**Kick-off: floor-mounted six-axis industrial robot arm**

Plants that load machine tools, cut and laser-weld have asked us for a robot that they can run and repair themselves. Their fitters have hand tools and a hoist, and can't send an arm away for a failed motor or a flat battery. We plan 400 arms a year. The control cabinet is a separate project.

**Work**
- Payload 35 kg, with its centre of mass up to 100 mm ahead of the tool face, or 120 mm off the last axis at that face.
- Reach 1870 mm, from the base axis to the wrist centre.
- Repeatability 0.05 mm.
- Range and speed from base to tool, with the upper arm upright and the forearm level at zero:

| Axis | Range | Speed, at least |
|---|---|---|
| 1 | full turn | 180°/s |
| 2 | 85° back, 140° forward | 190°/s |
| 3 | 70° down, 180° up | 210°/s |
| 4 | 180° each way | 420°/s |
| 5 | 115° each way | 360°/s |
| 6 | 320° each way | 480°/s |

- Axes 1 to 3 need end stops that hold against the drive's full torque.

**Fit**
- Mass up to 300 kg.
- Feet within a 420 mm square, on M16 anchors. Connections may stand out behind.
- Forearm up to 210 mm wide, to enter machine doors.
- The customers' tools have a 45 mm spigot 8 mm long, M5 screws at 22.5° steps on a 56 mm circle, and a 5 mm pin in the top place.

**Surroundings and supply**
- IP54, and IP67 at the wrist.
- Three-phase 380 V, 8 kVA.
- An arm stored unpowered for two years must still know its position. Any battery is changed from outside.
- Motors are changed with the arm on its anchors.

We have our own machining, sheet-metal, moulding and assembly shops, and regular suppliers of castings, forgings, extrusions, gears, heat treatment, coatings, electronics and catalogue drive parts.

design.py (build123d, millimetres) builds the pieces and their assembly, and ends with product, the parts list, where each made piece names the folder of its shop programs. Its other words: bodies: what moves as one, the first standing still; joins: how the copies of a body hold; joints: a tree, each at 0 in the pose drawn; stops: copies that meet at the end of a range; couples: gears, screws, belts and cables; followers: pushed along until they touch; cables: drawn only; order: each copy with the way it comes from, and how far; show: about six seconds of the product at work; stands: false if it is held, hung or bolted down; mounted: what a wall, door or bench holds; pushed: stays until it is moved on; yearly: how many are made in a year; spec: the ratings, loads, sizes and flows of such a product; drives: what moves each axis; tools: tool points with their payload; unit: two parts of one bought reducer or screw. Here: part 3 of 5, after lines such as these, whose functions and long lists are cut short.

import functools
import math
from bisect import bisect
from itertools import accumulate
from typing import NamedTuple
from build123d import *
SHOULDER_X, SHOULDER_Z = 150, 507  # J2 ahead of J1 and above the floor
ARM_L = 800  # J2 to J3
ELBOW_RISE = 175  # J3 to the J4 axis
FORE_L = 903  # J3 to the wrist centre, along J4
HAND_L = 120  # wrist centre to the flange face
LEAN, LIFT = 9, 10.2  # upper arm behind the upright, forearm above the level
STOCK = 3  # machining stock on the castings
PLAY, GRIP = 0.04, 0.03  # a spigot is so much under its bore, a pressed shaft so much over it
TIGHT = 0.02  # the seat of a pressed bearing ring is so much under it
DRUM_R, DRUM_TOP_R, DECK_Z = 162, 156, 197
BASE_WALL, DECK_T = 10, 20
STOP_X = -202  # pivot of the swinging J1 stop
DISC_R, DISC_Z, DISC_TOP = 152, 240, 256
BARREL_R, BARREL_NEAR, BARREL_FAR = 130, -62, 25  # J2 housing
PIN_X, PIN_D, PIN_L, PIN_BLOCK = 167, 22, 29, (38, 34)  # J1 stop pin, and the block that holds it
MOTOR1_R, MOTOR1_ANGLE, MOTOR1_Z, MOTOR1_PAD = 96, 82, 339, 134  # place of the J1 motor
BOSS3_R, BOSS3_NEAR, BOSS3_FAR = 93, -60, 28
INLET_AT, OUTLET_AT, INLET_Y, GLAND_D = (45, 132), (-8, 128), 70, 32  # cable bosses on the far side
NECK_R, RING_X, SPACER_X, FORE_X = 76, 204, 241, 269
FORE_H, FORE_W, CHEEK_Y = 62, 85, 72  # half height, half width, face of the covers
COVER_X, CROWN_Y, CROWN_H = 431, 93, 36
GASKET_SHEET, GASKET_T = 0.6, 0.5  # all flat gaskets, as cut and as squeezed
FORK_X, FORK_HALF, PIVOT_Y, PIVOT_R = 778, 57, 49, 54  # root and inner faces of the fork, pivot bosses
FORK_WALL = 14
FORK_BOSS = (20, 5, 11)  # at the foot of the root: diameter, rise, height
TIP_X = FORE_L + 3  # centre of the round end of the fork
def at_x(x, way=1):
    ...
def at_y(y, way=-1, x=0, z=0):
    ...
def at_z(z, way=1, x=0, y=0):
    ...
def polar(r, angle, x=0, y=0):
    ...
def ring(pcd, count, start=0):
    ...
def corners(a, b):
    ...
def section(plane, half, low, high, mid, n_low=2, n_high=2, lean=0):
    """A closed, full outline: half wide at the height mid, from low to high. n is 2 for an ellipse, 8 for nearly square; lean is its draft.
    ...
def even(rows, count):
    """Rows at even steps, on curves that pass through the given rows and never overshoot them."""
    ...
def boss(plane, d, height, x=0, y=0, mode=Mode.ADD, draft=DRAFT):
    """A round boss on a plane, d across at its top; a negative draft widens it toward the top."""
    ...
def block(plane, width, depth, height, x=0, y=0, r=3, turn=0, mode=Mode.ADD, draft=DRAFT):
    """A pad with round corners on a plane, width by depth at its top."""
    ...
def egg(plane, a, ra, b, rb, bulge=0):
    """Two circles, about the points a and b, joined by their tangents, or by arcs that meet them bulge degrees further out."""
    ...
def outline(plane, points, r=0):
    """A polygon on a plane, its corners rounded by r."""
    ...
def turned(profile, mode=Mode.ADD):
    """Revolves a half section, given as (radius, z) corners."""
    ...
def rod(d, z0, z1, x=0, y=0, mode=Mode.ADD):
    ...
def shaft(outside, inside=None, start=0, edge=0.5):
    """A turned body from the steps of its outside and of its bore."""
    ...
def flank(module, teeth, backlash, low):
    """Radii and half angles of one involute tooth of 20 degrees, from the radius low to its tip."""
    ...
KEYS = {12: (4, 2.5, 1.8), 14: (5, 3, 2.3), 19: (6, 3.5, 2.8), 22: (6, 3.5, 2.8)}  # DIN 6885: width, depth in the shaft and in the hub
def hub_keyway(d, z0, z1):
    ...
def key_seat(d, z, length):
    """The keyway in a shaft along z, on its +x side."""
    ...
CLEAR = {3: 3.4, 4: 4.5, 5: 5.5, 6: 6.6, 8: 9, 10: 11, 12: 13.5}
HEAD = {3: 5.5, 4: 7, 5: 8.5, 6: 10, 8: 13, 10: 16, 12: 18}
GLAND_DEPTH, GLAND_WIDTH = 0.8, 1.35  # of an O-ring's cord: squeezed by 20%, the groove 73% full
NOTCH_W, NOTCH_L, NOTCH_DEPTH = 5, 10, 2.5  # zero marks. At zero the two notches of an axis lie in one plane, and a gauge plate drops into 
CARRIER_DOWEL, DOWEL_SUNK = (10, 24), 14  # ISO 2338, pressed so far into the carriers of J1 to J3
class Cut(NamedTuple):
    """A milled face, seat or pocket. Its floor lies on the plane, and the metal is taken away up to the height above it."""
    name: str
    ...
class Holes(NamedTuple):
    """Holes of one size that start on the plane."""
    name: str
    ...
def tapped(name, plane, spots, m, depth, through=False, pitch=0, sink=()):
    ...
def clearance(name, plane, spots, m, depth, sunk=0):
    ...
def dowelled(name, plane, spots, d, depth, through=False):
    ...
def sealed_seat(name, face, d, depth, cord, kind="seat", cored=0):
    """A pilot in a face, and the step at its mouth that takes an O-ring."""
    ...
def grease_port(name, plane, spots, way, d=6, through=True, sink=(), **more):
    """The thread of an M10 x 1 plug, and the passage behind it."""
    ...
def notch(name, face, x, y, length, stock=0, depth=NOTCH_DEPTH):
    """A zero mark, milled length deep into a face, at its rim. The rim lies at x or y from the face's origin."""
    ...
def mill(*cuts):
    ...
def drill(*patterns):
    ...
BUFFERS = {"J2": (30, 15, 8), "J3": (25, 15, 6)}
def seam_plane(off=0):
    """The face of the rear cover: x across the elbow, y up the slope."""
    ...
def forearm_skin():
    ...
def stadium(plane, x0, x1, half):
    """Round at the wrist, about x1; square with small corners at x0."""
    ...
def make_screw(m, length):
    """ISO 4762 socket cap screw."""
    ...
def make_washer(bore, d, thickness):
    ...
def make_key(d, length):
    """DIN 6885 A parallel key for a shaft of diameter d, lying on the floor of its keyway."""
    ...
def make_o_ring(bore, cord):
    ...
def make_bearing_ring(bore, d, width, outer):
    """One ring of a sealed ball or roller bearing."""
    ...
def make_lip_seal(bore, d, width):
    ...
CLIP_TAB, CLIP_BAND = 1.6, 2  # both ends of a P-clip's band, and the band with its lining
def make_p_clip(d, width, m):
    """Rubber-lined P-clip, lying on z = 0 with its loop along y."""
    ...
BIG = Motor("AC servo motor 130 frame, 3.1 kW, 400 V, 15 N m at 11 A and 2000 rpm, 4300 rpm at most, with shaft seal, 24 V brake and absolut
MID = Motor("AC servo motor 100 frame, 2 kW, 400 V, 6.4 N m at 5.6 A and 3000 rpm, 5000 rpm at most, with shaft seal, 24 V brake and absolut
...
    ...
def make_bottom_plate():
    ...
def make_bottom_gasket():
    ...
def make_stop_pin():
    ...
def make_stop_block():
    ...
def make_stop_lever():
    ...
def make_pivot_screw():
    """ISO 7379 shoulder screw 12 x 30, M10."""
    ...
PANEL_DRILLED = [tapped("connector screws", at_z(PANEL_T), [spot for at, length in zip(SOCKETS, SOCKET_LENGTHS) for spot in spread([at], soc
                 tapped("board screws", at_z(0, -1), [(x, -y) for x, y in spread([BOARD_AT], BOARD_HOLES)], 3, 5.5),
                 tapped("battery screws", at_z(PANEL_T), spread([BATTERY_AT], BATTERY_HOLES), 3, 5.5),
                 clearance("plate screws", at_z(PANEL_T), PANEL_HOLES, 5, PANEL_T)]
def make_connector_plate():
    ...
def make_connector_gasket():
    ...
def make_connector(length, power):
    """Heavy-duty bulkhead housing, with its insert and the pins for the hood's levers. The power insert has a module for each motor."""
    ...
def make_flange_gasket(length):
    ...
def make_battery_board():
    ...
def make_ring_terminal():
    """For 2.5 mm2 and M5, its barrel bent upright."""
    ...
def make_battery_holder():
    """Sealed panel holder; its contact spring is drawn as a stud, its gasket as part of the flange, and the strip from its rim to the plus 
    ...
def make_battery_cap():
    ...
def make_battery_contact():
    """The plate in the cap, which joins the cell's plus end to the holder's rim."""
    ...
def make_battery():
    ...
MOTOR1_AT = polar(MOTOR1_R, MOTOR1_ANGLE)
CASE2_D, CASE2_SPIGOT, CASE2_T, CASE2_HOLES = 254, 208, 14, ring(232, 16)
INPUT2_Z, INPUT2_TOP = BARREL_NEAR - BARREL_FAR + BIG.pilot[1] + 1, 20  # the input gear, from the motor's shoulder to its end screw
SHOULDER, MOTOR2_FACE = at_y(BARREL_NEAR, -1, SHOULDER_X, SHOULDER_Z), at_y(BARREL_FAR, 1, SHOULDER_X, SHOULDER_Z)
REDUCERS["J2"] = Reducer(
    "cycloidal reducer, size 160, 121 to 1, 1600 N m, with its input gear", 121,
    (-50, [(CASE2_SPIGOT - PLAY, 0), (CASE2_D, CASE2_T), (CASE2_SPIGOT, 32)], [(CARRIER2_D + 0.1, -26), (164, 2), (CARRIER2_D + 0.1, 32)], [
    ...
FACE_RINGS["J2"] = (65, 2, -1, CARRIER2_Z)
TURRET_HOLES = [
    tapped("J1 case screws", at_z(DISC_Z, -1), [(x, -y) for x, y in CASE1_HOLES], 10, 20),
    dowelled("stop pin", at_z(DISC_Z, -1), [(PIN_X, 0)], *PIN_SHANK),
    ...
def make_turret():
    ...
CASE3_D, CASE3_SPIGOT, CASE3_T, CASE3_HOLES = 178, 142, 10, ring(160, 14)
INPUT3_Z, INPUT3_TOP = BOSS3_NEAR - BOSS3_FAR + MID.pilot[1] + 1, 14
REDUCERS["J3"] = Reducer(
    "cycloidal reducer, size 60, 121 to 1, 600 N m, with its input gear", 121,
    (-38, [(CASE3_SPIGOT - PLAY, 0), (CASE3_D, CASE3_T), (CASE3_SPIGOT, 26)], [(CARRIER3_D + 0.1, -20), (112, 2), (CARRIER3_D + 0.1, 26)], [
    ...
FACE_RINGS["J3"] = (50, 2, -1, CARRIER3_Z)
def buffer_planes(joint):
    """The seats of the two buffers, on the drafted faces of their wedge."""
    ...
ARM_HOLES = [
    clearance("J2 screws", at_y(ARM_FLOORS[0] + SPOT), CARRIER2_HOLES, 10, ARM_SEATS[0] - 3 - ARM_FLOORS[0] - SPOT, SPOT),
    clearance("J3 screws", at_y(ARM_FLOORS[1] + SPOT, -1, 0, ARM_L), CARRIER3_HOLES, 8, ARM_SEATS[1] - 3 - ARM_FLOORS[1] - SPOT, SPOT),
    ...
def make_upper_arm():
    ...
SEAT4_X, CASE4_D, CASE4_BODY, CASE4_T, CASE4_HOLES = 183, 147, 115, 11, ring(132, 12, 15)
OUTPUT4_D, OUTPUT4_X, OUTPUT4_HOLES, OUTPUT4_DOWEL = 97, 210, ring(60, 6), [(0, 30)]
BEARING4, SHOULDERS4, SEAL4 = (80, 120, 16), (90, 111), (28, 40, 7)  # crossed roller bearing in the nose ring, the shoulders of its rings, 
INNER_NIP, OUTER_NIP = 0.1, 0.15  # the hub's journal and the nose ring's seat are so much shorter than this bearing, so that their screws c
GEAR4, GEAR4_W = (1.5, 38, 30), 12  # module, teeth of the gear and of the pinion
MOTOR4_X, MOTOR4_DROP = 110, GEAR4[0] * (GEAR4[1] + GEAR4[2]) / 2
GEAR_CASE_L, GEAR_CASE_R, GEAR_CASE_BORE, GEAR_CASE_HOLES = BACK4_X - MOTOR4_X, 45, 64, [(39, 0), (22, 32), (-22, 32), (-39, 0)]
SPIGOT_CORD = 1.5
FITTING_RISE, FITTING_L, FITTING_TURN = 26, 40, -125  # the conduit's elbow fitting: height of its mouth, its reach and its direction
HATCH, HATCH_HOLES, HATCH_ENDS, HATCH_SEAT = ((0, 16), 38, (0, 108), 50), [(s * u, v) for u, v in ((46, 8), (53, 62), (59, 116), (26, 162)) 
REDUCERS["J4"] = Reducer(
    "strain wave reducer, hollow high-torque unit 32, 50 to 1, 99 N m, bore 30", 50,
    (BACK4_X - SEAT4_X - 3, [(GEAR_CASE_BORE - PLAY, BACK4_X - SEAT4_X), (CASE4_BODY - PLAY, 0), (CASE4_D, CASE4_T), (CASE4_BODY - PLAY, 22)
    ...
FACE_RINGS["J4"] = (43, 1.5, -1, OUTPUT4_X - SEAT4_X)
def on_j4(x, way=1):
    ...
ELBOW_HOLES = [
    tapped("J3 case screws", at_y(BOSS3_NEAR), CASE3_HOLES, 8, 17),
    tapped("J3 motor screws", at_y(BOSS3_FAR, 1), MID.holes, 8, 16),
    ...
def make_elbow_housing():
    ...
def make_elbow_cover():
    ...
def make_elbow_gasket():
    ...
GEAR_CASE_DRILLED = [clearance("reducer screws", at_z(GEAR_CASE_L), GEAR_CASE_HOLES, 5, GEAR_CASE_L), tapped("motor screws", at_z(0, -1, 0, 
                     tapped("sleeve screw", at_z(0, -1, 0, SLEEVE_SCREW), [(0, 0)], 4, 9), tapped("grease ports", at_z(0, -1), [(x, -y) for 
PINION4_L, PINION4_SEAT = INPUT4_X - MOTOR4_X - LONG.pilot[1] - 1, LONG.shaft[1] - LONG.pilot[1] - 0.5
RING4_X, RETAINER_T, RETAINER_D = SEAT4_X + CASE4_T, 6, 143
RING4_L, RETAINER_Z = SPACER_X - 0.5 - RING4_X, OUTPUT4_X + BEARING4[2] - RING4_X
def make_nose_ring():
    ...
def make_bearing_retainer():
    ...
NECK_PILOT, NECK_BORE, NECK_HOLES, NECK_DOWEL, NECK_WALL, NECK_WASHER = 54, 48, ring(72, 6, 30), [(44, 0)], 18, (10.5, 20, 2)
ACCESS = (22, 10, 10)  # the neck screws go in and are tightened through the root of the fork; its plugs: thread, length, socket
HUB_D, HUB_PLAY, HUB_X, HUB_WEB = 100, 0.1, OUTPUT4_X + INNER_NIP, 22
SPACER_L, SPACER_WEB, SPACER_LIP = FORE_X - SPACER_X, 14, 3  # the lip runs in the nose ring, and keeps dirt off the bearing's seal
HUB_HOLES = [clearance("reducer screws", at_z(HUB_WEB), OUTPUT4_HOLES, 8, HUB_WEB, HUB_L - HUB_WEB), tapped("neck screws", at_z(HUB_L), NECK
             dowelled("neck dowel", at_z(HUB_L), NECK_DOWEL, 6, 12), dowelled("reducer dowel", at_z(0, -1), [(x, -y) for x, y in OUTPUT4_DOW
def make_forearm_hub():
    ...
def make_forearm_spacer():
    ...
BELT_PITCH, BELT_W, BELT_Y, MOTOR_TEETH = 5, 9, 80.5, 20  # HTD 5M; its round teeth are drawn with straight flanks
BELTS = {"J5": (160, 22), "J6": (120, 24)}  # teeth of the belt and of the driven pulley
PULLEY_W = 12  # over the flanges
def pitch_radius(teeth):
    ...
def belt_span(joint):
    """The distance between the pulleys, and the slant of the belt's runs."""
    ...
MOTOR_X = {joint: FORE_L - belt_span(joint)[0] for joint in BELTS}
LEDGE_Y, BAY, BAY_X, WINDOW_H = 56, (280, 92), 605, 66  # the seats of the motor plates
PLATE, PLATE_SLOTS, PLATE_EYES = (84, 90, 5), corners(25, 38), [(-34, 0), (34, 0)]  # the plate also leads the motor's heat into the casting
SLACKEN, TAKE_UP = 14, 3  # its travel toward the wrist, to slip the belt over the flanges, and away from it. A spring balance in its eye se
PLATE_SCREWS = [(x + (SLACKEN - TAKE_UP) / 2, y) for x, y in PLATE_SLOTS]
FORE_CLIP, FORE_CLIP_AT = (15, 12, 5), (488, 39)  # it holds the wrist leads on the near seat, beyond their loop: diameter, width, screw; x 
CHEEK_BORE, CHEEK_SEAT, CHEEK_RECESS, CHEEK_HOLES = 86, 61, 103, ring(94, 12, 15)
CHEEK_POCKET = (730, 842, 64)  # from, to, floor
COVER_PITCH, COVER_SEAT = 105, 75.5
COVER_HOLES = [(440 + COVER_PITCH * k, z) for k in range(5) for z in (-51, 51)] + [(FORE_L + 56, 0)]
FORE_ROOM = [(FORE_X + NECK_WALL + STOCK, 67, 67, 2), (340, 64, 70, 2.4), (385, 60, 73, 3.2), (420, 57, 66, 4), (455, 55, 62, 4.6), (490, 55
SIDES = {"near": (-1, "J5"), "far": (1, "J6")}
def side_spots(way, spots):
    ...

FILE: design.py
FORE_CUTS = [
    Cut("neck face", at_x(FORE_X, -1), 2 * NECK_R + 8, STOCK + 1, "face", cored=NECK_BORE - 8),
    Cut("neck pilot", at_x(FORE_X + 5, -1), NECK_PILOT, 5, "seat", cored=NECK_BORE - 6, mouth=5),
    Cut("neck bore", at_x(FORE_X + NECK_WALL + STOCK + 1, -1), NECK_BORE, NECK_WALL + STOCK - 4, "through", cored=NECK_BORE - 6),
    Cut("neck screw face", at_x(FORE_X + NECK_WALL), 94, 6, "back", cored=NECK_BORE),
    notch("J5 zero mark", at_y(CHEEK_Y, 1, FORE_L), 0, FORE_H - 2, CHEEK_Y - FORK_HALF + 1),
    *(cut for side, (way, _) in SIDES.items() for cut in (
        Cut(f"{side} cover face", at_y(way * CHEEK_Y, way, (COVER_X + 70 + FORE_L + FORE_H) / 2), (FORE_L + FORE_H - COVER_X - 66, 2 * FORE_H, 1), STOCK + 1, "face"),
        Cut(f"{side} cover step", at_y(way * CHEEK_Y, way, COVER_X + 36), (72, 150, 11), 15),
        Cut(f"{side} motor bay", at_y(way * LEDGE_Y, way, BAY_X), (*BAY, 7), CHEEK_Y - LEDGE_Y, cored=WINDOW_H),
        Cut(f"{side} flange recess", at_y(way * CHEEK_SEAT, way, FORE_L), CHEEK_RECESS, CHEEK_Y - CHEEK_SEAT, cored=CHEEK_BORE - 6),
        Cut(f"{side} cheek bore", at_y(way * (PIVOT_Y - STOCK - 1), way, FORE_L), CHEEK_BORE, CHEEK_SEAT - PIVOT_Y + STOCK + 1, "through", cored=CHEEK_BORE - 6, mouth=CHEEK_SEAT - PIVOT_Y + STOCK + 1),
        Cut(f"{side} pivot face", at_y(way * PIVOT_Y, -way, FORE_L), 2 * PIVOT_R + 6, 6, "back", cored=CHEEK_BORE))),
]
FORE_HOLES = [
    clearance("neck screws", at_x(FORE_X, -1), NECK_HOLES, 10, NECK_WALL),
    dowelled("neck dowel", at_x(FORE_X, -1), side_spots(1, NECK_DOWEL), 6, 10),
    tapped("access holes", at_x(FORK_X + 9), NECK_HOLES, ACCESS[0], FORK_WALL + 9, True, 1.5),
    tapped("lead clip", at_y(-LEDGE_Y), [FORE_CLIP_AT], FORE_CLIP[2], 12, True),
    *(holes for side, (way, joint) in SIDES.items() for holes in (
        tapped(f"{side} cover screws", at_y(way * CHEEK_Y, way), side_spots(way, COVER_HOLES), 4, 9),
        tapped(f"{side} motor plate screws", at_y(way * LEDGE_Y, way, MOTOR_X[joint]), side_spots(way, PLATE_SCREWS), 5, 16, True),
        tapped(f"{side} flange screws", at_y(way * CHEEK_SEAT, way, FORE_L), CHEEK_HOLES, 4, 8.1))),
]


@functools.cache
def forearm_body():
    with BuildPart() as forearm:
        add(forearm_skin())
        for way in (-1, 1):  # where the covers go, and draft in the stock on the neck
            extrude(outline(at_z(0), [(COVER_X + 4, way * (CHEEK_Y + STOCK)), (1000, way * (CHEEK_Y + STOCK)), (1000, way * 100), (COVER_X + 2, way * 100)]), amount=80, both=True, mode=Mode.SUBTRACT)
            split(bisect_by=Plane((FORE_X - STOCK - 0.5, 0, 0), z_dir=(1, -way * 0.02, 0)), keep=Keep.TOP)
    return forearm.part

@functools.cache
def forearm_rooms():
    """The motor room with its windows, and the gap of the fork."""
    wires = [section(at_x(x), w, -h, h, 0, n, n) for x, h, w, n in even(FORE_ROOM, 12)]
    with BuildPart() as room:
        add(Solid.make_loft(wires))
        extrude(Face(wires[-1]), amount=FORK_X - FORK_WALL - FORE_ROOM[-1][0], dir=(1, 0, 0))
        boss(at_x(FORE_X + 30, -1), NECK_BORE - 6, 70, draft=0.1)
        for way in (-1, 1):
            block(at_y(0, way, BAY_X), BAY[0] - 12, WINDOW_H, LEDGE_Y + STOCK, r=8, draft=0)
            block(at_y(way * (LEDGE_Y + STOCK), way, BAY_X), BAY[0] - 8, BAY[1] - 8, 45, r=6)
            block(at_y(way * CHEEK_POCKET[2], way, (CHEEK_POCKET[0] + CHEEK_POCKET[1]) / 2), CHEEK_POCKET[1] - CHEEK_POCKET[0], WINDOW_H + 8, 39, r=10)
            block(at_y(0, way, FORK_X - FORK_WALL - 19), 36, WINDOW_H - 2, 103, r=8, draft=0.5)
    with BuildPart() as gap:
        with BuildSketch():
            with Locations((FORK_X + 150, 0)):
                RectangleRounded(300, 2 * FORK_HALF, 40)
        extrude(amount=90, both=True)
        d, rise, height = FORK_BOSS
        rod(d, -FORE_H, height - FORE_H, FORK_X + rise - d / 2, mode=Mode.SUBTRACT)
        for way in (-1, 1):
            boss(at_y(way * (FORK_HALF + 1), -way, FORE_L), 2 * PIVOT_R, FORK_HALF + 1 - PIVOT_Y + STOCK, mode=Mode.SUBTRACT, draft=8)
            boss(at_y(0, way, FORE_L), CHEEK_BORE - 8, CHEEK_SEAT + STOCK, draft=0.6)
            boss(at_y(way * (CHEEK_SEAT + STOCK), way, FORE_L), CHEEK_RECESS - 8, 41)
        for up, way in corners(1, 1):  # draft on its print
            split(bisect_by=Plane((0, 0, up * 85), z_dir=(0, way * 0.04, up)), keep=Keep.BOTTOM)
    return room.part, gap.part


def make_forearm():
    with BuildPart() as forearm:
        add(forearm_body())
        add(forearm_rooms(), mode=Mode.SUBTRACT)
        mill(*FORE_CUTS)
        drill(*FORE_HOLES)
    return forearm.part


COVER_WALL = 4.5  # of the crown and its ramp
CROWN_RAMP = Plane((COVER_X + 90, -CROWN_Y, 0), z_dir=(-0.1, -1, 0))  # the crown runs out toward the neck
COVER_CUTS = [Cut("joint face", at_y(-CHEEK_Y - GASKET_T, 1, (COVER_X + FORE_L + FORE_H) / 2), (FORE_L + FORE_H - COVER_X + 6, 2 * FORE_H, 1), STOCK, "face")]
COVER_DRILLED = [Holes("cover screws", at_y(-COVER_SEAT), COVER_HOLES, CLEAR[4], COVER_SEAT - CHEEK_Y - GASKET_T, through=True, sink=(9, 12))]


def cover_hollow(y, half):
    return stadium(at_y(-y), COVER_X + 18, FORE_L - 3, half)


@functools.cache
def cover_room():
    with BuildPart() as room:
        loft([cover_hollow(*row) for row in ((CHEEK_Y - 20, 47), (CHEEK_Y + 4, 44), (CROWN_Y - COVER_WALL, 29))], ruled=True)
        split(bisect_by=CROWN_RAMP.offset(-COVER_WALL), keep=Keep.BOTTOM)
    return room.part


@functools.cache
def cover_body():
    with BuildPart() as crown:
        loft([stadium(at_y(-y), COVER_X + 3, FORE_L - 10, half) for y, half in ((FORE_W - 7, CROWN_H + 15), (CROWN_Y, CROWN_H))])
        split(bisect_by=CROWN_RAMP, keep=Keep.BOTTOM)
    with BuildPart() as cover:
        add(forearm_skin())
        split(bisect_by=at_y(2 - CHEEK_Y - GASKET_T), keep=Keep.TOP)
        split(bisect_by=Plane((COVER_X + 0.5, -CHEEK_Y, 0), z_dir=(1, 0.03, 0)), keep=Keep.TOP)
        add(crown.part)
    return cover.part


@functools.cache
def make_side_cover():
    with BuildPart() as cover:
        add(cover_body())
        add(cover_room(), mode=Mode.SUBTRACT)
        mill(*COVER_CUTS)
        drill(*COVER_DRILLED)
    return cover.part


def side_gasket_outline():
    with BuildSketch() as gasket:
        add(stadium(Plane.XY, COVER_X + 1, TIP_X, FORE_H - 5))
        add(stadium(Plane.XY, COVER_X + 18, FORE_L - 3, 46), mode=Mode.SUBTRACT)
        with Locations((FORE_L, 0)):
            Circle(CHEEK_RECESS / 2, mode=Mode.SUBTRACT)
        with Locations(*COVER_HOLES):
            Circle(CLEAR[4] / 2, mode=Mode.SUBTRACT)
    return gasket.sketch


@functools.cache
def make_side_gasket():
    with BuildPart() as gasket:
        extrude(side_gasket_outline(), amount=GASKET_SHEET, dir=(0, 0, 1))
    return gasket.part


PLATE_TAPPED = tapped("motor screws", at_z(PLATE[2]), SMALL.holes, 5, PLATE[2], True)


def motor_plate_outline():
    with BuildSketch() as plate:
        RectangleRounded(*PLATE[:2], 4)
        Circle(SMALL.pilot[0] / 2 + 0.15, mode=Mode.SUBTRACT)
        with Locations(*PLATE_SLOTS):
            SlotOverall(SLACKEN + TAKE_UP + CLEAR[5], CLEAR[5], mode=Mode.SUBTRACT)
        with Locations(*PLATE_EYES):
            Circle(CLEAR[5] / 2, mode=Mode.SUBTRACT)
    return plate.sketch


@functools.cache
def make_motor_plate():
    with BuildPart() as plate:
        extrude(motor_plate_outline(), amount=PLATE[2])
        drill(PLATE_TAPPED)
    return plate.part


def belt_point(joint, s, off):
    """The point s along the belt, clockwise from the top of the motor's pulley, and off outside its pitch line."""
    (span, slant), r1, r2 = belt_span(joint), pitch_radius(MOTOR_TEETH), pitch_radius(BELTS[joint][1])
    run, wrap, top = span * math.cos(slant), r2 * (math.pi - 2 * slant), 90 - math.degrees(slant)
    if s < run:
        return polar(s, top - 90, *polar(r1 + off, top))
    if s < run + wrap:
        return polar(r2 + off, top - math.degrees((s - run) / r2), span)
    if s < 2 * run + wrap:
        return polar(s - run - wrap, 270 - top, *polar(r2 + off, -top, span))
    return polar(r1 + off, -top - math.degrees((s - 2 * run - wrap) / r1))


def pulley_angles(joint):
    """Where a groove of each pulley lies on a tooth of the belt."""
    span, _ = belt_span(joint)
    (x1, y1), (x2, y2) = belt_point(joint, (BELTS[joint][0] - 1.5) * BELT_PITCH, 0), belt_point(joint, (math.ceil(span / BELT_PITCH) + 1.5) * BELT_PITCH, 0)
    return math.degrees(math.atan2(y1, x1)), math.degrees(math.atan2(y2, x2 - span))


def make_belt(joint):
    (span, slant), r1, r2 = belt_span(joint), pitch_radius(MOTOR_TEETH), pitch_radius(BELTS[joint][1])
    tooth = [(-1.5, -0.57), (-0.8, -2.5), (0.8, -2.5), (1.5, -0.57)]
    with BuildPart() as belt:
        with BuildSketch(at_z(-BELT_W / 2)):
            add(egg(Plane.XY, (0, 0), r1 + 1.2, (span, 0), r2 + 1.2))
            Polygon(*[belt_point(joint, (k + 0.5) * BELT_PITCH + u, off) for k in range(BELTS[joint][0]) for u, off in tooth][::-1], align=None, mode=Mode.SUBTRACT)
        extrude(amount=BELT_W)
    return belt.part


def set_screw_hole(bore, hub, z):
    return tapped("set screw", Plane((hub / 2, 0, z), x_dir=(0, 1, 0), z_dir=(1, 0, 0)), [(0, 0)], 4, hub / 2 - bore / 2 - KEYS[bore][2], True)


def pulley_tip(teeth):
    return pitch_radius(teeth) - 0.57


@functools.cache
def make_pulley(teeth, bore, seat):
    """HTD 5M pulley for a 9 belt, with flanges, a keyway, and a set screw between the flanges. Its hub reaches to the shoulder at y = seat."""
    tip, half = pulley_tip(teeth), PULLEY_W / 2
    with BuildPart() as pulley:
        shaft([(bore + 10, -half), (2 * tip + 5, 1 - half), (2 * tip, half - 1), (2 * tip + 5, half)][seat == BELT_Y - half:], [(bore + 0.02, half)], seat - BELT_Y, 0)
        with BuildSketch(at_z(1 - half)):
            with PolarLocations(tip, teeth):
                Polygon((0.3, 1.7), (-2.16, 1.05), (-2.16, -1.05), (0.3, -1.7), align=None)
        extrude(amount=PULLEY_W - 2, mode=Mode.SUBTRACT)
        hub_keyway(bore, seat - BELT_Y, half)
        drill(set_screw_hole(bore, 2 * tip, 0))
    return pulley.part


@functools.cache
def make_set_screw():
    """ISO 4026 M4 x 4."""
    with BuildPart() as screw:
        shaft([(4, 0)], start=-4, edge=0.45)
        with BuildSketch():
            RegularPolygon(1, 6, major_radius=False)
        extrude(amount=-2, mode=Mode.SUBTRACT)
    return screw.part


# ================================================================ wrist: J5 and J6, from the wrist centre
WRIST_R, WRIST_HALF, WRIST_FRONT = 54, 48, 67
WRIST_PAD = (12, 20, 58)  # on top, behind the black ring: length, width, z
OUTPUT5_D, OUTPUT5_Y, WRIST_WEB, WASHER5 = 70, -28, 7, (5.3, 10, 1)
OUTPUT5_DOWEL, *OUTPUT5_HOLES = ring(52, 9)
FLANGE5_D, FLANGE5_T, SHAFT_D, SHAFT_END = 102, 7, 12, 87
CARTRIDGE_Y, CARTRIDGE_SEAT, CARTRIDGE_D, CARTRIDGE_FLANGE, CARTRIDGE_HOLES = 29, 41, 64, 84, ring(74, 6, 30)
BEARING5, BEARING5_Y, SEAL5, SEAL5_Y, CAP_Y = (40, 52, 7), 57, (40, 52, 5), 50.5, 50  # 6808 and lip seal in the far cheek
BEARING6, BEARING6_Y, SEAL6 = (SHAFT_D, 28, 8), (30, 56), (16, 24, 7)  # two 6001 on the cross shaft, and the lip seal between them
MITRE, MITRE_NOSE, MITRE_BACK, MITRE_HUB_D = (1.5, 24, 8), 12, 28, 26  # module, teeth, face; ends of the gear from the apex. The shim behind it sets the backlash
RING6_D, RING6_T, RING6_SPIGOT, RING6_HOLES = 110, 8, 76, ring(98, 12, 15)
BRIGHT_D, BRIGHT_Z, BRIGHT_HEADS = 89, (25, 39), ring(78, 16)
TOOL_D, TOOL_L, TOOL_RECESS, TOOL_SCREWS, TOOL_DOWEL, TOOL_PILOT = 67, 20, (45, 9), ring(31, 6), [polar(18.5, 30)], 14
TOOL_PIN, *TOOL_HOLES = ring(56, 16, 90)  # the top one of the sixteen is reamed, and clocks the tool
WRIST_PLUG_X = 41
OUTPUT6_Z = HAND_L - TOOL_L - WRIST_FRONT

REDUCERS["J5"] = Reducer(
    "strain wave reducer, high-torque cup unit 25 with input shaft, 80 to 1, 82 N m", 80,
    (-13, [(64, -FLANGE5_T), (FLANGE5_D, 0), (CHEEK_BORE - PLAY, 28)], [(18.1, -4), (OUTPUT5_D + 0.1, 14), (76.1, 22), (OUTPUT5_D + 0.1, 28)], [clearance("case", at_z(-FLANGE5_T, -1), CHEEK_HOLES, 4, FLANGE5_T)]),
    (-3.9, [(OUTPUT5_D - PLAY, 14.05), (76, 21.95), (OUTPUT5_D - PLAY, CHEEK_SEAT + OUTPUT5_Y)], [(44.1, 10), (12.1, CHEEK_SEAT + OUTPUT5_Y)],
     [tapped("output", at_z(CHEEK_SEAT + OUTPUT5_Y), [(-x, y) for x, y in OUTPUT5_HOLES], 5, 10), dowelled("dowel", at_z(CHEEK_SEAT + OUTPUT5_Y), [(-OUTPUT5_DOWEL[0], 0)], 5, 8)]),
    (CHEEK_SEAT - SHAFT_END, [(SHAFT_D, CHEEK_SEAT - BELT_Y + PULLEY_W / 2), (18, -3.9), (44, 9.95), (12, 24)], None, []),
    (CHEEK_BORE, 1, -1), (680, 720, 190))
FACE_RINGS["J5"] = (61, 1.5, -1, CHEEK_SEAT + OUTPUT5_Y)
INPUT_KEYS["J5"] = key_seat(SHAFT_D, CHEEK_SEAT - BELT_Y, 10)
REDUCERS["J6"] = Reducer(
    "strain wave reducer, high-torque unit 25 with input shaft, 50 to 1, 51 N m", 50,
    (-18, [(RING6_SPIGOT - PLAY, 0), (RING6_D, RING6_T), (82, BRIGHT_Z[0])], [(20.1, -6), (TOOL_D + 0.1, BRIGHT_Z[0])], [clearance("case", at_z(RING6_T), RING6_HOLES, 5, RING6_T)]),
    (-5.9, [(TOOL_D - PLAY, BRIGHT_Z[0] + 0.05), (71, BRIGHT_Z[0] + 5.95), (TOOL_D - PLAY, OUTPUT6_Z), (TOOL_PILOT - PLAY, OUTPUT6_Z + 4)], [(44.1, 6), (0, OUTPUT6_Z + 4)],
     [tapped("output", at_z(OUTPUT6_Z), TOOL_SCREWS, 6, 13), dowelled("dowel", at_z(OUTPUT6_Z), TOOL_DOWEL, 4, 7)]),
    (MITRE_NOSE - WRIST_FRONT, [(SHAFT_D, MITRE_BACK - WRIST_FRONT), (20, -5.9), (44, 5.95)], None, []),
    (RING6_SPIGOT, 2, 1), (620, 600, 190))
INPUT_KEYS["J6"] = key_seat(SHAFT_D, (MITRE_NOSE + MITRE_BACK) / 2 - WRIST_FRONT, 12)


def make_bearing_race():
    """The bright outer race of the J6 reducer's crossed roller bearing, with the heads of its screws."""
    with BuildPart() as race:
        shaft([(BRIGHT_D, BRIGHT_Z[1])], [(71.1, BRIGHT_Z[0] + 6), (TOOL_D + 0.6, BRIGHT_Z[1])], BRIGHT_Z[0])
        with BuildSketch(at_z(BRIGHT_Z[1])):
            with Locations(*BRIGHT_HEADS):
                Circle(HEAD[4] / 2)
                RegularPolygon(1.5, 6, major_radius=False, mode=Mode.SUBTRACT)
        extrude(amount=4)
    return race.part


WRIST_CUTS = [
    *(Cut(f"{side} face", at_y(way * WRIST_HALF, way), 2 * PIVOT_R + 4, 8, cored=cored) for (side, (way, _)), cored in zip(SIDES.items(), (24, 56))),
    Cut("J5 reducer recess", at_y(OUTPUT5_Y - 3), CHEEK_BORE + 2, WRIST_HALF + OUTPUT5_Y - 3, cored=24),
    Cut("J5 pilot", at_y(OUTPUT5_Y), OUTPUT5_D, 3, "seat", cored=24, mouth=3),
    Cut("cartridge recess", at_y(CARTRIDGE_SEAT, 1), CARTRIDGE_FLANGE + 1, WRIST_HALF - CARTRIDGE_SEAT, cored=56),
    *sealed_seat("gear chamber", at_y(CARTRIDGE_SEAT, 1), CARTRIDGE_D, CARTRIDGE_SEAT - OUTPUT5_Y - WRIST_WEB, SPIGOT_CORD, cored=24),
    Cut("front face", at_x(WRIST_FRONT), RING6_D + 14, STOCK + 1, "face", cored=60),
    Cut("J6 pilot", at_x(WRIST_FRONT - 19), RING6_SPIGOT, 19, "seat", cored=42, mouth=19),
    notch("J5 zero mark", at_y(WRIST_HALF, 1), 0, WRIST_R - 1, NOTCH_L),
    notch("J6 zero mark", at_x(WRIST_FRONT), 0, WRIST_PAD[2], WRIST_PAD[0] + 1),
]
WRIST_HOLES = [
    clearance("J5 output screws", at_y(OUTPUT5_Y), OUTPUT5_HOLES, 5, WRIST_WEB),
    dowelled("J5 output dowel", at_y(OUTPUT5_Y), [OUTPUT5_DOWEL], 5, WRIST_WEB, True),
    tapped("cartridge screws", at_y(CARTRIDGE_SEAT, 1), CARTRIDGE_HOLES, 4, 9),
    tapped("J6 ring screws", at_x(WRIST_FRONT), RING6_HOLES, 5, 9),
    *(holes for name, up in (("grease port", -1), ("grease outlet", 1)) for holes in grease_port(name, at_z(up * (WRIST_R - 4), up, WRIST_PLUG_X), [(0, 0)], 30, sink=(18, 5))),
]


@functools.cache
def wrist_body():
    with BuildPart() as wrist:
        for way in (-1, 1):
            boss(at_y(0, way), 2 * WRIST_R - 2, WRIST_HALF + STOCK, draft=1)
            length, width, top = WRIST_PAD
            block(at_y(0, way, WRIST_FRONT + (STOCK + 1 - length) / 2, top - 5), length + STOCK + 1, 10, width / 2, r=1.5)
        with Locations(at_x(0)):
            Cylinder(RING6_D / 2 - 0.5, WRIST_FRONT + 5, align=(Align.CENTER, Align.CENTER, Align.MIN))
        for way in (-1, 1):
            split(bisect_by=Plane((WRIST_FRONT + STOCK, 0, 0), z_dir=(1, way * 0.02, 0)), keep=Keep.BOTTOM)
    return wrist.part


@functools.cache
def wrist_room():
    with BuildPart() as room:
        low, high = OUTPUT5_Y - 3 - STOCK, OUTPUT5_Y + WRIST_WEB + STOCK
        add(at_y(0, 1) * Solid.revolve(outline(Plane.XZ, [(0, -80), (39, -80), (40, low), (13, low), (13, high), (29, high), (29, 56), (28, 80), (0, 80)]), 360, Axis.Z))
        add(at_x(0) * Solid.revolve(outline(Plane.XZ, [(0, 10), (17, 10), (20, 26), (20, 34), (22, 51), (35, 51), (35, 100), (0, 101)]), 360, Axis.Z))
    return room.part


def make_wrist_body():
    with BuildPart() as wrist:
        add(wrist_body())
        add(wrist_room(), mode=Mode.SUBTRACT)
        mill(*WRIST_CUTS)
        drill(*WRIST_HOLES)
    return wrist.part


CARTRIDGE_L, SEAL6_Y = BEARING6_Y[1] + BEARING6[2] + 1 - CARTRIDGE_Y, BEARING6_Y[0] + BEARING6[2] + SEAL6[2] + 2
CARTRIDGE = ([(CARTRIDGE_D - PLAY, CARTRIDGE_SEAT - CARTRIDGE_Y), (CARTRIDGE_FLANGE, WRIST_HALF - CARTRIDGE_Y), (BEARING5[0] + TIGHT / 2, CARTRIDGE_L)],
             [(BEARING6[1] - TIGHT, BEARING6_Y[0] + BEARING6[2] - CARTRIDGE_Y), (SEAL6[1], SEAL6_Y - CARTRIDGE_Y), (SEAL6[1] - 2.5, BEARING6_Y[1] - CARTRIDGE_Y), (BEARING6[1] - TIGHT, CARTRIDGE_L)])
CARTRIDGE_DRILLED = clearance("wrist screws", at_z(WRIST_HALF - CARTRIDGE_Y - 4), CARTRIDGE_HOLES, 4, WRIST_HALF - CARTRIDGE_SEAT - 4, 4)
CAP_L = CHEEK_SEAT + FLANGE5_T - CAP_Y
CAP = ([(CHEEK_BORE - PLAY, CHEEK_SEAT - CAP_Y), (FLANGE5_D, CAP_L)], [(BEARING5[1] - TIGHT, BEARING5_Y + BEARING5[2] - CAP_Y), (47, CAP_L)])
CAP_RING, CAP_GROOVE = (83.5, 1.5), (4, 6)  # O-ring on the spigot, squeezed by 17%, and the ends of its groove
CAP_DRILLED = clearance("cheek screws", at_z(CAP_L), CHEEK_HOLES, 4, FLANGE5_T)
CROSS_L = SHAFT_END - MITRE_NOSE
CROSS = ([(SHAFT_D, BEARING6_Y[0] + BEARING6[2] - MITRE_NOSE), (SEAL6[0], BEARING6_Y[1] - MITRE_NOSE), (SHAFT_D, CROSS_L)], None)
CROSS_GROOVES, GROOVE = (BEARING6_Y[0] - 1.1 - MITRE_NOSE, BEARING6_Y[1] + BEARING6[2] - MITRE_NOSE), (11.5, 1.1)  # DIN 471
CROSS_KEYS = [key_seat(SHAFT_D, (MITRE_BACK - MITRE_NOSE) / 2, 12), key_seat(SHAFT_D, BELT_Y - MITRE_NOSE, 10)]
PULLEYS = {"Motor": (MOTOR_TEETH, SMALL.shaft[0], LEDGE_Y + SMALL.pilot[1] + 1), "J5": (BELTS["J5"][1], SHAFT_D, BELT_Y - PULLEY_W / 2), "J6": (BELTS["J6"][1], SHAFT_D, BEARING6_Y[1] + BEARING6[2] + 1)}
TOOL = ([(TOOL_D, TOOL_L)], [(TOOL_PILOT, TOOL_L - TOOL_RECESS[1]), (TOOL_RECESS[0], TOOL_L)])
TOOL_DRILLED = [clearance("output screws", at_z(TOOL_L - TOOL_RECESS[1] - 6), TOOL_SCREWS, 6, TOOL_L - TOOL_RECESS[1] - 6, 6),
                dowelled("dowel", at_z(TOOL_L - TOOL_RECESS[1]), TOOL_DOWEL, 4, TOOL_L - TOOL_RECESS[1], True), tapped("tool screws", at_z(TOOL_L), TOOL_HOLES, 5, 10),
                dowelled("tool pin", at_z(TOOL_L), [TOOL_PIN], 5, 8)]
TOOL_CUT = notch("J6 zero mark", at_z(TOOL_L), 0, TOOL_D / 2, 8, depth=1)


def make_bevel_cartridge():
    with BuildPart() as cartridge:
        shaft(*CARTRIDGE)
        drill(CARTRIDGE_DRILLED)
    return cartridge.part


def make_bearing_cap():
    with BuildPart() as cap:
        shaft(*CAP)
        turned([(CAP_RING[0] / 2, CAP_GROOVE[0]), (CHEEK_BORE, CAP_GROOVE[0]), (CHEEK_BORE, CAP_GROOVE[1]), (CAP_RING[0] / 2, CAP_GROOVE[1])], Mode.SUBTRACT)
        drill(CAP_DRILLED)
    return cap.part


def make_cross_shaft():
    with BuildPart() as cross:
        shaft(*CROSS)
        for z in CROSS_GROOVES:
            turned([(GROOVE[0] / 2, z), (SHAFT_D, z), (SHAFT_D, z + GROOVE[1]), (GROOVE[0] / 2, z + GROOVE[1])], Mode.SUBTRACT)
        mill(*CROSS_KEYS)
    return cross.part


def make_tool_flange():
    with BuildPart() as flange:
        shaft(*TOOL)
        mill(TOOL_CUT)
        drill(*TOOL_DRILLED)
    return flange.part


@functools.cache
def make_mitre_gear():
    """A straight mitre gear; the apex of its cone lies at the origin, and a tooth on +x."""
    module, teeth, face = MITRE
    cone = module * teeth / math.sqrt(2)
    back = Plane((module * teeth / 2, 0, module * teeth / 2), x_dir=(1, 0, -1), z_dir=(1, 0, 1))
    side = [(r * math.cos(math.radians(a)) - cone, r * math.sin(math.radians(a))) for r, a in flank(module, teeth * math.sqrt(2), 0.15, cone - 1.25 * module)]
    side = [(-1.6 * module, side[0][1]), *side]
    heel = back * Wire.make_polygon(side + [(u, -v) for u, v in side[::-1]])
    tooth = Solid.make_loft([heel, heel.transform_geometry(Matrix([[k := 1 - face / cone, 0, 0, 0], [0, k, 0, 0], [0, 0, k, 0]]))], ruled=True)
    root = (module * teeth / 2 - 1.25 * module / math.sqrt(2), module * teeth / 2 + 1.25 * module / math.sqrt(2))
    with BuildPart() as gear:
        turned([(SHAFT_D / 2 + 0.01, root[1] * k), (root[0] * k, root[1] * k), root, (MITRE_HUB_D / 2, root[1] + root[0] - MITRE_HUB_D / 2 - 2), (MITRE_HUB_D / 2, MITRE_BACK), (SHAFT_D / 2 + 0.01, MITRE_BACK)])
        with PolarLocations(0, teeth):
            add(tooth)
        hub_keyway(SHAFT_D, 0, MITRE_BACK)
        drill(set_screw_hole(SHAFT_D, MITRE_HUB_D, MITRE_BACK - 4))
    return gear.part


# ================================================================ places
FLIP, FLOOR = Rot(180, 0, 0), Location()
ARM = Pos(SHOULDER_X, 0, SHOULDER_Z) * Rot(0, -LEAN, 0)
ELBOW = Pos((ARM * Pos(0, 0, ARM_L)).position) * Rot(0, -LIFT, 0)
FORE = ELBOW * Pos(0, 0, ELBOW_RISE)
WRIST = FORE * Pos(FORE_L, 0, 0)
SIDE = {"J5": FORE * Rot(90, 0, 0), "J6": FORE * Rot(-90, 0, 0)}  # the two belt sides of the forearm, z outward
STOP = Pos(STOP_X, 0, DECK_Z)
PANEL_AT = PANEL_FACE.location * Pos(0, 0, GASKET_T)
BOARD_ON, BATTERY_ON = PANEL_AT * Pos(*BOARD_AT, -BOARD_RISE) * FLIP, PANEL_AT * Pos(*BATTERY_AT, PANEL_T)
GEAR_CASE = ELBOW * on_j4(MOTOR4_X).location
FITTING = ELBOW * at_y(INLET_Y, 1, *INLET_AT).location * Rot(0, 0, FITTING_TURN)
GLAND = ELBOW * at_y(INLET_Y, 1, *OUTLET_AT).location
CASE = {"J1": Pos(0, 0, DISC_Z), "J2": SHOULDER.location, "J3": ELBOW * at_y(BOSS3_NEAR).location, "J4": ELBOW * on_j4(SEAT4_X).location,
        "J5": WRIST * at_y(-CHEEK_SEAT, 1).location, "J6": WRIST * at_x(WRIST_FRONT).location}
OUTPUT = {**CASE, "J2": ARM * at_y(BARREL_NEAR).location, "J3": ARM * at_y(BOSS3_NEAR, -1, 0, ARM_L).location}
MOTOR = {"J1": BIG, "J2": BIG, "J3": MID, "J4": LONG, "J5": LONG, "J6": SMALL}
STATOR = {"J1": Pos(*MOTOR1_AT, MOTOR1_Z) * FLIP, "J2": at_y(BARREL_FAR, -1, SHOULDER_X, SHOULDER_Z).location, "J3": ELBOW * at_y(BOSS3_FAR).location,
          "J4": GEAR_CASE * Pos(0, -MOTOR4_DROP) * Rot(0, 0, -90), **{j: SIDE[j] * Pos(MOTOR_X[j], 0, LEDGE_Y) * Rot(0, 0, 180 * k) for k, j in enumerate(BELTS)}}
MESH = {"J1": 180 - MOTOR1_ANGLE + 180 / GEAR1[2], "J2": 0, "J3": 0, "J4": 180 + 180 / GEAR4[2], **{j: pulley_angles(j)[0] for j in BELTS}}  # each rotor is turned so that its teeth mesh
ROTOR = {j: STATOR[j] * Rot(0, 0, MESH[j]) for j in MOTOR}
DRIVING = {j: ROTOR[j] * Pos(0, 0, BELT_Y - LEDGE_Y) for j in BELTS}
DRIVEN = {j: SIDE[j] * Pos(FORE_L, 0, BELT_Y) * Rot(0, 0, pulley_angles(j)[1]) for j in BELTS}
CROSS_AXIS = DRIVEN["J6"] * Pos(0, 0, -BELT_Y)
INPUT = {"J1": CASE["J1"] * Rot(0, 0, MOTOR1_ANGLE), "J2": CASE["J2"], "J3": CASE["J3"], "J4": CASE["J4"] * Rot(0, 0, -90),
         "J5": DRIVEN["J5"] * Pos(0, 0, CHEEK_SEAT - BELT_Y) * FLIP, "J6": CASE["J6"] * Rot(0, 0, 180 / MITRE[1] - pulley_angles("J6")[1])}
MITRES = [CROSS_AXIS, INPUT["J6"] * Pos(0, 0, -WRIST_FRONT)]
CARTRIDGE_AT, CAP_AT = WRIST * at_y(CARTRIDGE_Y, 1).location, WRIST * at_y(CAP_Y, 1).location
HUB_AT, RING4_AT, BEARING4_AT = (ELBOW * on_j4(x).location for x in (HUB_X, RING4_X, OUTPUT4_X))
BASE_CLIP_ON = Pos(0, BASE_CLIP_Y, UNDER_Z - STOCK) * Rot(0, 0, 90) * FLIP
FORE_CLIP_ON = SIDE["J5"] * Pos(*FORE_CLIP_AT, LEDGE_Y + CLIP_TAB) * Rot(0, 0, -90) * FLIP
LEAD_PLUGS = {"Power plug": (0, ("J1", "J2", "J3")), "Encoder plug": (1, ("J1", "J2", "J3")), "Small power plug": (0, ("J4", "J5", "J6")), "Small encoder plug": (1, ("J4", "J5", "J6"))}  # socket, joints


def named(features, name):
    return next(feature for feature in features if feature.name == name)


def on(frame, holes, lift=0):
    """A place over each of the holes."""
    return [frame * holes.plane.location * Pos(x, y, lift) for x, y in holes.spots]


def in_unit(joint, part, name):
    return named(getattr(REDUCERS[joint], part)[3], name)

def fastened(frames, holes, grip, length):
    """Screws of one length in the tapped holes, their heads grip above them."""
    return holes.d, length, [at for frame in (frames if isinstance(frames, list) else [frames]) for at in on(frame, holes, grip)]


def key_height(d):
    return d / 2 - KEYS[d][1] + KEYS[d][0]


def grub(frame, bore, z):
    """A set screw that bears on the key."""
    return frame * Pos(key_height(bore) + 4, 0, z) * Rot(0, 90, 0)


def plug_on(joint, socket):
    return STATOR[joint] * MOTOR[joint].plug_seat(socket).location


def lead_plugs(name):
    socket, joints = LEAD_PLUGS[name]
    return [plug_on(joint, socket) * make_lead_plug(MOTOR[joint].socket[socket]) for joint in joints]


def o_ring(frame, bore, cord, way, z=0):
    return frame * Pos(0, 0, z + way * GLAND_DEPTH * cord / 2) * make_o_ring(bore, cord)


END_WASHERS = {"J1": (6.4, 30, 2), "J4": (5.3, 20, 1.5)}
PINION_ENDS = {"J1": BIG.pilot[1] + 1 + PINION1_L, "J4": LONG.pilot[1] + 1 + PINION4_SEAT}
SCREWS = {
    "J1 carrier screw": fastened(OUTPUT["J1"], in_unit("J1", "output", "carrier"), DECK_T, 40),
    "J1 case screw": fastened(FLOOR, named(TURRET_HOLES, "J1 case screws"), DISC_Z - CASE1_Z - CASE1_SUNK, 45),
    "Centre gear screw": fastened(INPUT["J1"], in_unit("J1", "input", "gear"), GEAR1_W - 3, 20),
    "Stop block screw": fastened(FLOOR, named(BASE_HOLES, "stop screws")._replace(spots=STOP_HOLES), STOP_BLOCK[2] - STOP_SUNK, 40),
    "Bottom plate screw": fastened(FLOOR, named(BASE_HOLES, "bottom plate screws"), GASKET_T + BOTTOM_T, 10),
    "Connector plate screw": fastened(FLOOR, named(BASE_HOLES, "connector plate screws"), GASKET_T + PANEL_T, 16),
    "Connector screw": fastened(PANEL_AT, PANEL_DRILLED[0], SOCKET_T + GASKET_T, 12),
    "Board screw": fastened(BOARD_ON, tapped("plate", at_z(-BOARD_RISE), BOARD_HOLES, 3, 5.5), BOARD_RISE + BOARD[2], 16),
    "Battery screw": fastened(PANEL_AT, named(PANEL_DRILLED, "battery screws"), HOLDER_FLANGE[2], 8),
    "Harness clip screw": fastened(FLOOR, named(BASE_HOLES, "harness clip"), CLIP_TAB, 12),
    "Earth screw": fastened(FLOOR, named(BASE_HOLES, "earth stud"), TERMINAL_T, 8),
    "J1 motor screw": fastened(FLOOR, named(TURRET_HOLES, "J1 motor screws"), BIG.flange, 30),
    "J1 end screw": fastened(ROTOR["J1"], BIG.end, PINION_ENDS["J1"] + END_WASHERS["J1"][2] - BIG.shaft[1], 35),
    "J2 case screw": fastened(FLOOR, named(TURRET_HOLES, "J2 case screws"), CASE2_T, 30),
    "J2 motor screw": fastened(FLOOR, named(TURRET_HOLES, "J2 motor screws"), BIG.flange, 30),
    "J2 end screw": fastened(ROTOR["J2"], BIG.end, INPUT2_TOP + BARREL_FAR - BARREL_NEAR - BIG.shaft[1], 65),
    "J2 carrier screw": fastened(OUTPUT["J2"], in_unit("J2", "output", "carrier"), ARM_HOLES[0].depth, 35),
    "J3 carrier screw": fastened(OUTPUT["J3"], in_unit("J3", "output", "carrier"), ARM_HOLES[1].depth, 40),
    "J3 case screw": fastened(ELBOW, named(ELBOW_HOLES, "J3 case screws"), CASE3_T, 25),
    "J3 motor screw": fastened(ELBOW, named(ELBOW_HOLES, "J3 motor screws"), MID.flange, 25),
    "J3 end screw": fastened(ROTOR["J3"], MID.end, INPUT3_TOP + BOSS3_FAR - BOSS3_NEAR - MID.shaft[1], 70),
    "J4 case screw": fastened(ELBOW, named(ELBOW_HOLES, "J4 case screws"), CASE4_T + RETAINER_Z + RETAINER_T, 60),
    "Roll gear screw": fastened(INPUT["J4"], in_unit("J4", "input", "gear"), GEAR4_W, 20),
    "Gear case screw": fastened(CASE["J4"], in_unit("J4", "case", "gear case"), GEAR_CASE_L, 55),
    "Sleeve screw": fastened(GEAR_CASE, named(GEAR_CASE_DRILLED, "sleeve screw"), 1, 8),
    "J4 motor screw": fastened(GEAR_CASE, named(GEAR_CASE_DRILLED, "motor screws"), LONG.flange, 16),
    "J4 end screw": fastened(ROTOR["J4"], LONG.end, PINION_ENDS["J4"] + END_WASHERS["J4"][2] - LONG.shaft[1], 12),
    "Elbow cover screw": fastened(ELBOW, named(ELBOW_HOLES, "cover screws"), HATCH_SEAT, 12),
    "Fitting screw": fastened(ELBOW, named(ELBOW_HOLES, "conduit fitting screws"), 4, 10),
    "Hub screw": fastened(OUTPUT["J4"], in_unit("J4", "output", "output"), INNER_NIP + HUB_WEB, 35),
    "Neck screw": fastened(HUB_AT, named(HUB_HOLES, "neck screws"), SPACER_WEB + NECK_WALL + NECK_WASHER[2], 50),
    "Lead clip screw": fastened(FORE, named(FORE_HOLES, "lead clip"), CLIP_TAB, 10),
    "J5 case screw": fastened(FORE, named(FORE_HOLES, "near flange screws"), FLANGE5_T, 14),
    "Cap screw": fastened(FORE, named(FORE_HOLES, "far flange screws"), FLANGE5_T, 14),
    "J5 output screw": fastened(OUTPUT["J5"], in_unit("J5", "output", "output"), WRIST_WEB + WASHER5[2], 16),
    "Cartridge screw": fastened(WRIST, named(WRIST_HOLES, "cartridge screws"), CARTRIDGE_DRILLED.depth, 10),
    "J6 case screw": fastened(WRIST, named(WRIST_HOLES, "J6 ring screws"), RING6_T, 16),
    "Flange screw": fastened(OUTPUT["J6"], in_unit("J6", "output", "output"), TOOL_DRILLED[0].depth, 16),
    "Wrist motor screw": fastened([STATOR[j] for j in BELTS], tapped("plate", at_z(0, -1), SMALL.holes, 5, PLATE[2]), SMALL.flange, 12),
    "Motor plate screw": fastened([SIDE[j] * Pos(MOTOR_X[j], 0) for j in BELTS], tapped("ledge", at_z(LEDGE_Y), PLATE_SCREWS, 5, 16), PLATE[2] + 1, 16),
    "Side cover screw": fastened(list(SIDE.values()), tapped("cheek", at_z(CHEEK_Y), COVER_HOLES, 4, 9), COVER_SEAT - CHEEK_Y, 10),
}
PLUGS = [at for frame, holes, name in ((FLOOR, BASE_HOLES, "grease drain"), (FLOOR, TURRET_HOLES, "J2 grease ports"), (ELBOW, ELBOW_HOLES, "J3 grease ports"), (ELBOW, ELBOW_HOLES, "drain"),
                                       (WRIST, WRIST_HOLES, "grease port"), (WRIST, WRIST_HOLES, "grease outlet")) for at in on(frame, named(holes, name))]
EARTH_AT = named(BASE_HOLES, "earth stud").plane.location
DOWELS = [on(OUTPUT[joint], in_unit(joint, "output", "dowel"), -DOWEL_SUNK)[0] for joint in ("J1", "J2", "J3")]
BUFFER_AT = {joint: [ARM * seat.location for seat in buffer_planes(joint)] for joint in BUFFERS}
TAPER_PLUGS = on(FLOOR, named(TURRET_HOLES, "grease ports"), -4) + on(GEAR_CASE, named(GEAR_CASE_DRILLED, "grease ports"))
GRUBS = [*(grub(DRIVING[j], SMALL.shaft[0], 0) for j in BELTS), *(grub(DRIVEN[j], SHAFT_D, 0) for j in BELTS), *(grub(at, SHAFT_D, MITRE_BACK - 4) for at in MITRES),
         *on(FLOOR, named(TURRET_HOLES, "stop pin screw"), -3)]


def screws(name):
    m, length, places = SCREWS[name]
    return [at * make_screw(m, length) for at in places]


def washers(name, size):
    return [at * Pos(0, 0, -size[2]) * make_washer(*size) for at in SCREWS[name][2]]


def keyed(frame, d, seat):
    return frame * seat.plane.location * make_key(d, seat.size[0])


if __name__ == "__main__":
    assembly = Compound(children=[
        FLOOR * make_base(),  # Base-1
        FLOOR * make_turret(),  # Turret-1
        ARM * make_upper_arm(),  # Upper arm-1
        ELBOW * make_elbow_housing(),  # Elbow housing-1
        ELBOW * seam_plane().location * make_elbow_cover(),  # Elbow cover-1
        ELBOW * seam_plane().location * make_elbow_gasket(),  # Elbow gasket-1
        RING4_AT * make_nose_ring(),  # Nose ring-1
        RING4_AT * Pos(0, 0, RETAINER_Z) * make_bearing_retainer(),  # Bearing retainer-1
        BEARING4_AT * make_bearing_ring(*BEARING4, True),  # Roll bearing outer ring-1
        BEARING4_AT * make_bearing_ring(*BEARING4, False),  # Roll bearing inner ring-1
        HUB_AT * make_forearm_hub(),  # Forearm hub-1
        HUB_AT * Pos(0, 0, SEAL4[2] + 1) * FLIP * make_lip_seal(*SEAL4),  # Sleeve seal-1
        FORE * at_x(SPACER_X - SPACER_LIP).location * make_forearm_spacer(),  # Forearm spacer-1
        FORE * make_forearm(),  # Forearm-1
        *[FORE * turn * make_side_cover() for turn in (Location(), FLIP)],  # Side cover
        *[side * Pos(0, 0, CHEEK_Y) * make_side_gasket() for side in SIDE.values()],  # Side gasket
        WRIST * make_wrist_body(),  # Wrist body-1
        WRIST * at_x(HAND_L - TOOL_L).location * make_tool_flange(),  # Tool flange-1
        Pos(0, 0, UNDER_Z) * make_cable_tube(),  # Cable tube-1
        Pos(0, 0, UNDER_Z - LINER_COLLAR) * make_tube_liner(),  # Tube liner-1
        Pos(0, 0, GROMMET_Z) * make_cable_grommet(),  # Cable grommet-1
        BASE_CLIP_ON * make_p_clip(*BASE_CLIP),  # Harness clip-1
        FORE_CLIP_ON * make_p_clip(*FORE_CLIP),  # Lead clip-1
        Pos(0, 0, BOTTOM_Z - GASKET_T) * make_bottom_gasket(),  # Bottom gasket-1
        Pos(0, 0, BOTTOM_Z - GASKET_T - BOTTOM_T) * make_bottom_plate(),  # Bottom plate-1
        STOP * make_stop_block(),  # Stop block-1
        STOP * Pos(0, 0, 0.5) * make_stop_lever(),  # Stop lever-1
        STOP * make_pivot_screw(),  # Pivot screw-1
        Pos(PIN_X, 0, DISC_Z - PIN_L) * make_stop_pin(),  # Stop pin-1
        PANEL_FACE.location * make_connector_gasket(),  # Connector gasket-1
        PANEL_AT * make_connector_plate(),  # Connector plate-1
        PANEL_AT * Pos(*SOCKETS[0], PANEL_T) * make_flange_gasket(SOCKET_LENGTHS[0]),  # Flange gasket-1
        PANEL_AT * Pos(*SOCKETS[1], PANEL_T) * make_flange_gasket(SOCKET_LENGTHS[1]),  # Signal gasket-1
        PANEL_AT * Pos(*SOCKETS[0], PANEL_T + GASKET_T) * make_connector(SOCKET_LENGTHS[0], True),  # Connector-1
        PANEL_AT * Pos(*SOCKETS[1], PANEL_T + GASKET_T) * make_connector(SOCKET_LENGTHS[1], False),  # Signal connector-1
        *[BOARD_ON * Pos(x, y, -BOARD_RISE) * make_washer(3.2, 6, BOARD_RISE) for x, y in BOARD_HOLES],  # Standoff
        EARTH_AT * make_ring_terminal(),  # Earth terminal-1
        BOARD_ON * make_battery_board(),  # Battery board-1
        BATTERY_ON * make_battery_holder(),  # Battery holder-1
        BATTERY_ON * Pos(0, 0, HOLDER_NECK - CELL[1]) * make_battery(),  # Battery-1
        BATTERY_ON * make_battery_cap(),  # Battery cap-1
        BATTERY_ON * make_battery_contact(),  # Battery contact-1
        CASE["J1"] * make_reducer_case("J1"),  # J1 reducer case-1
        OUTPUT["J1"] * make_reducer_output("J1"),  # J1 reducer output-1
        INPUT["J1"] * make_reducer_input("J1"),  # J1 reducer input-1
        CASE["J2"] * make_reducer_case("J2"),  # J2 reducer case-1
        OUTPUT["J2"] * make_reducer_output("J2"),  # J2 reducer output-1
        INPUT["J2"] * make_reducer_input("J2"),  # J2 reducer input-1
        CASE["J3"] * make_reducer_case("J3"),  # J3 reducer case-1
        OUTPUT["J3"] * make_reducer_output("J3"),  # J3 reducer output-1
        INPUT["J3"] * make_reducer_input("J3"),  # J3 reducer input-1
        CASE["J4"] * make_reducer_case("J4"),  # J4 reducer case-1
        OUTPUT["J4"] * make_reducer_output("J4"),  # J4 reducer output-1
        INPUT["J4"] * make_reducer_input("J4"),  # J4 reducer input-1
        CASE["J5"] * make_reducer_case("J5"),  # J5 reducer case-1
        OUTPUT["J5"] * make_reducer_output("J5"),  # J5 reducer output-1
        INPUT["J5"] * make_reducer_input("J5"),  # J5 reducer input-1
        CASE["J6"] * make_reducer_case("J6"),  # J6 reducer case-1
        CASE["J6"] * make_bearing_race(),  # J6 reducer race-1
        OUTPUT["J6"] * make_reducer_output("J6"),  # J6 reducer output-1
        INPUT["J6"] * make_reducer_input("J6"),  # J6 reducer input-1
        o_ring(CASE["J1"], *REDUCERS["J1"].o_ring),  # J1 O-ring-1
        o_ring(OUTPUT["J1"], *FACE_RINGS["J1"]),  # J1 face O-ring-1
        o_ring(CASE["J2"], *REDUCERS["J2"].o_ring),  # J2 O-ring-1
        o_ring(OUTPUT["J2"], *FACE_RINGS["J2"]),  # J2 face O-ring-1
        o_ring(CASE["J3"], *REDUCERS["J3"].o_ring),  # J3 O-ring-1
        o_ring(OUTPUT["J3"], *FACE_RINGS["J3"]),  # J3 face O-ring-1
        o_ring(CASE["J4"], *REDUCERS["J4"].o_ring),  # J4 O-ring-1
        o_ring(OUTPUT["J4"], *FACE_RINGS["J4"]),  # J4 face O-ring-1
        o_ring(CASE["J5"], *REDUCERS["J5"].o_ring),  # J5 O-ring-1
        o_ring(OUTPUT["J5"], *FACE_RINGS["J5"]),  # J5 face O-ring-1
        o_ring(CASE["J6"], *REDUCERS["J6"].o_ring),  # J6 O-ring-1
        *[o_ring(STATOR[j], BIG.pilot[0], BIG.cord, 1) for j in ("J1", "J2")],  # Main motor O-ring
        o_ring(STATOR["J3"], MID.pilot[0], MID.cord, 1),  # Elbow motor O-ring-1
        o_ring(STATOR["J4"], LONG.pilot[0], LONG.cord, 1),  # Roll motor O-ring-1
        o_ring(GEAR_CASE, GEAR_CASE_BORE, SPIGOT_CORD, -1, GEAR_CASE_L),  # Spigot O-ring-1
        o_ring(CARTRIDGE_AT, CARTRIDGE_D, SPIGOT_CORD, -1, CARTRIDGE_SEAT - CARTRIDGE_Y),  # Spigot O-ring-2
        CAP_AT * Pos(0, 0, sum(CAP_GROOVE) / 2) * make_o_ring(*CAP_RING),  # Cap O-ring-1
        *[STATOR[j] * make_motor_stator(BIG) for j in ("J1", "J2")],  # Main motor stator
        *[STATOR[j] * make_motor_brake(BIG) for j in ("J1", "J2")],  # Main motor brake
        *[STATOR[j] * make_motor_encoder(BIG) for j in ("J1", "J2")],  # Main motor encoder
        *[ROTOR[j] * make_motor_rotor(BIG) for j in ("J1", "J2")],  # Main motor rotor
        *[keyed(ROTOR[j], BIG.shaft[0], BIG.key) for j in ("J1", "J2")],  # Main motor key
        STATOR["J3"] * make_motor_stator(MID),  # Elbow motor stator-1
        STATOR["J3"] * make_motor_brake(MID),  # Elbow motor brake-1
        STATOR["J3"] * make_motor_encoder(MID),  # Elbow motor encoder-1
        ROTOR["J3"] * make_motor_rotor(MID),  # Elbow motor rotor-1
        keyed(ROTOR["J3"], MID.shaft[0], MID.key),  # Elbow motor key-1
        STATOR["J4"] * make_motor_stator(LONG),  # Roll motor stator-1
        STATOR["J4"] * make_motor_brake(LONG),  # Roll motor brake-1
        STATOR["J4"] * make_motor_encoder(LONG),  # Roll motor encoder-1
        ROTOR["J4"] * make_motor_rotor(LONG),  # Roll motor rotor-1
        keyed(ROTOR["J4"], LONG.shaft[0], LONG.key),  # Roll motor key-1
        STATOR["J5"] * make_motor_stator(LONG),  # Bend motor stator-1
        STATOR["J5"] * make_motor_brake(LONG),  # Bend motor brake-1
        STATOR["J5"] * make_motor_encoder(LONG),  # Bend motor encoder-1
        ROTOR["J5"] * make_motor_rotor(LONG),  # Bend motor rotor-1
        keyed(ROTOR["J5"], LONG.shaft[0], LONG.key),  # Bend motor key-1
        STATOR["J6"] * make_motor_stator(SMALL),  # Wrist motor stator-1
        STATOR["J6"] * make_motor_brake(SMALL),  # Wrist motor brake-1
        STATOR["J6"] * make_motor_encoder(SMALL),  # Wrist motor encoder-1
        ROTOR["J6"] * make_motor_rotor(SMALL),  # Wrist motor rotor-1
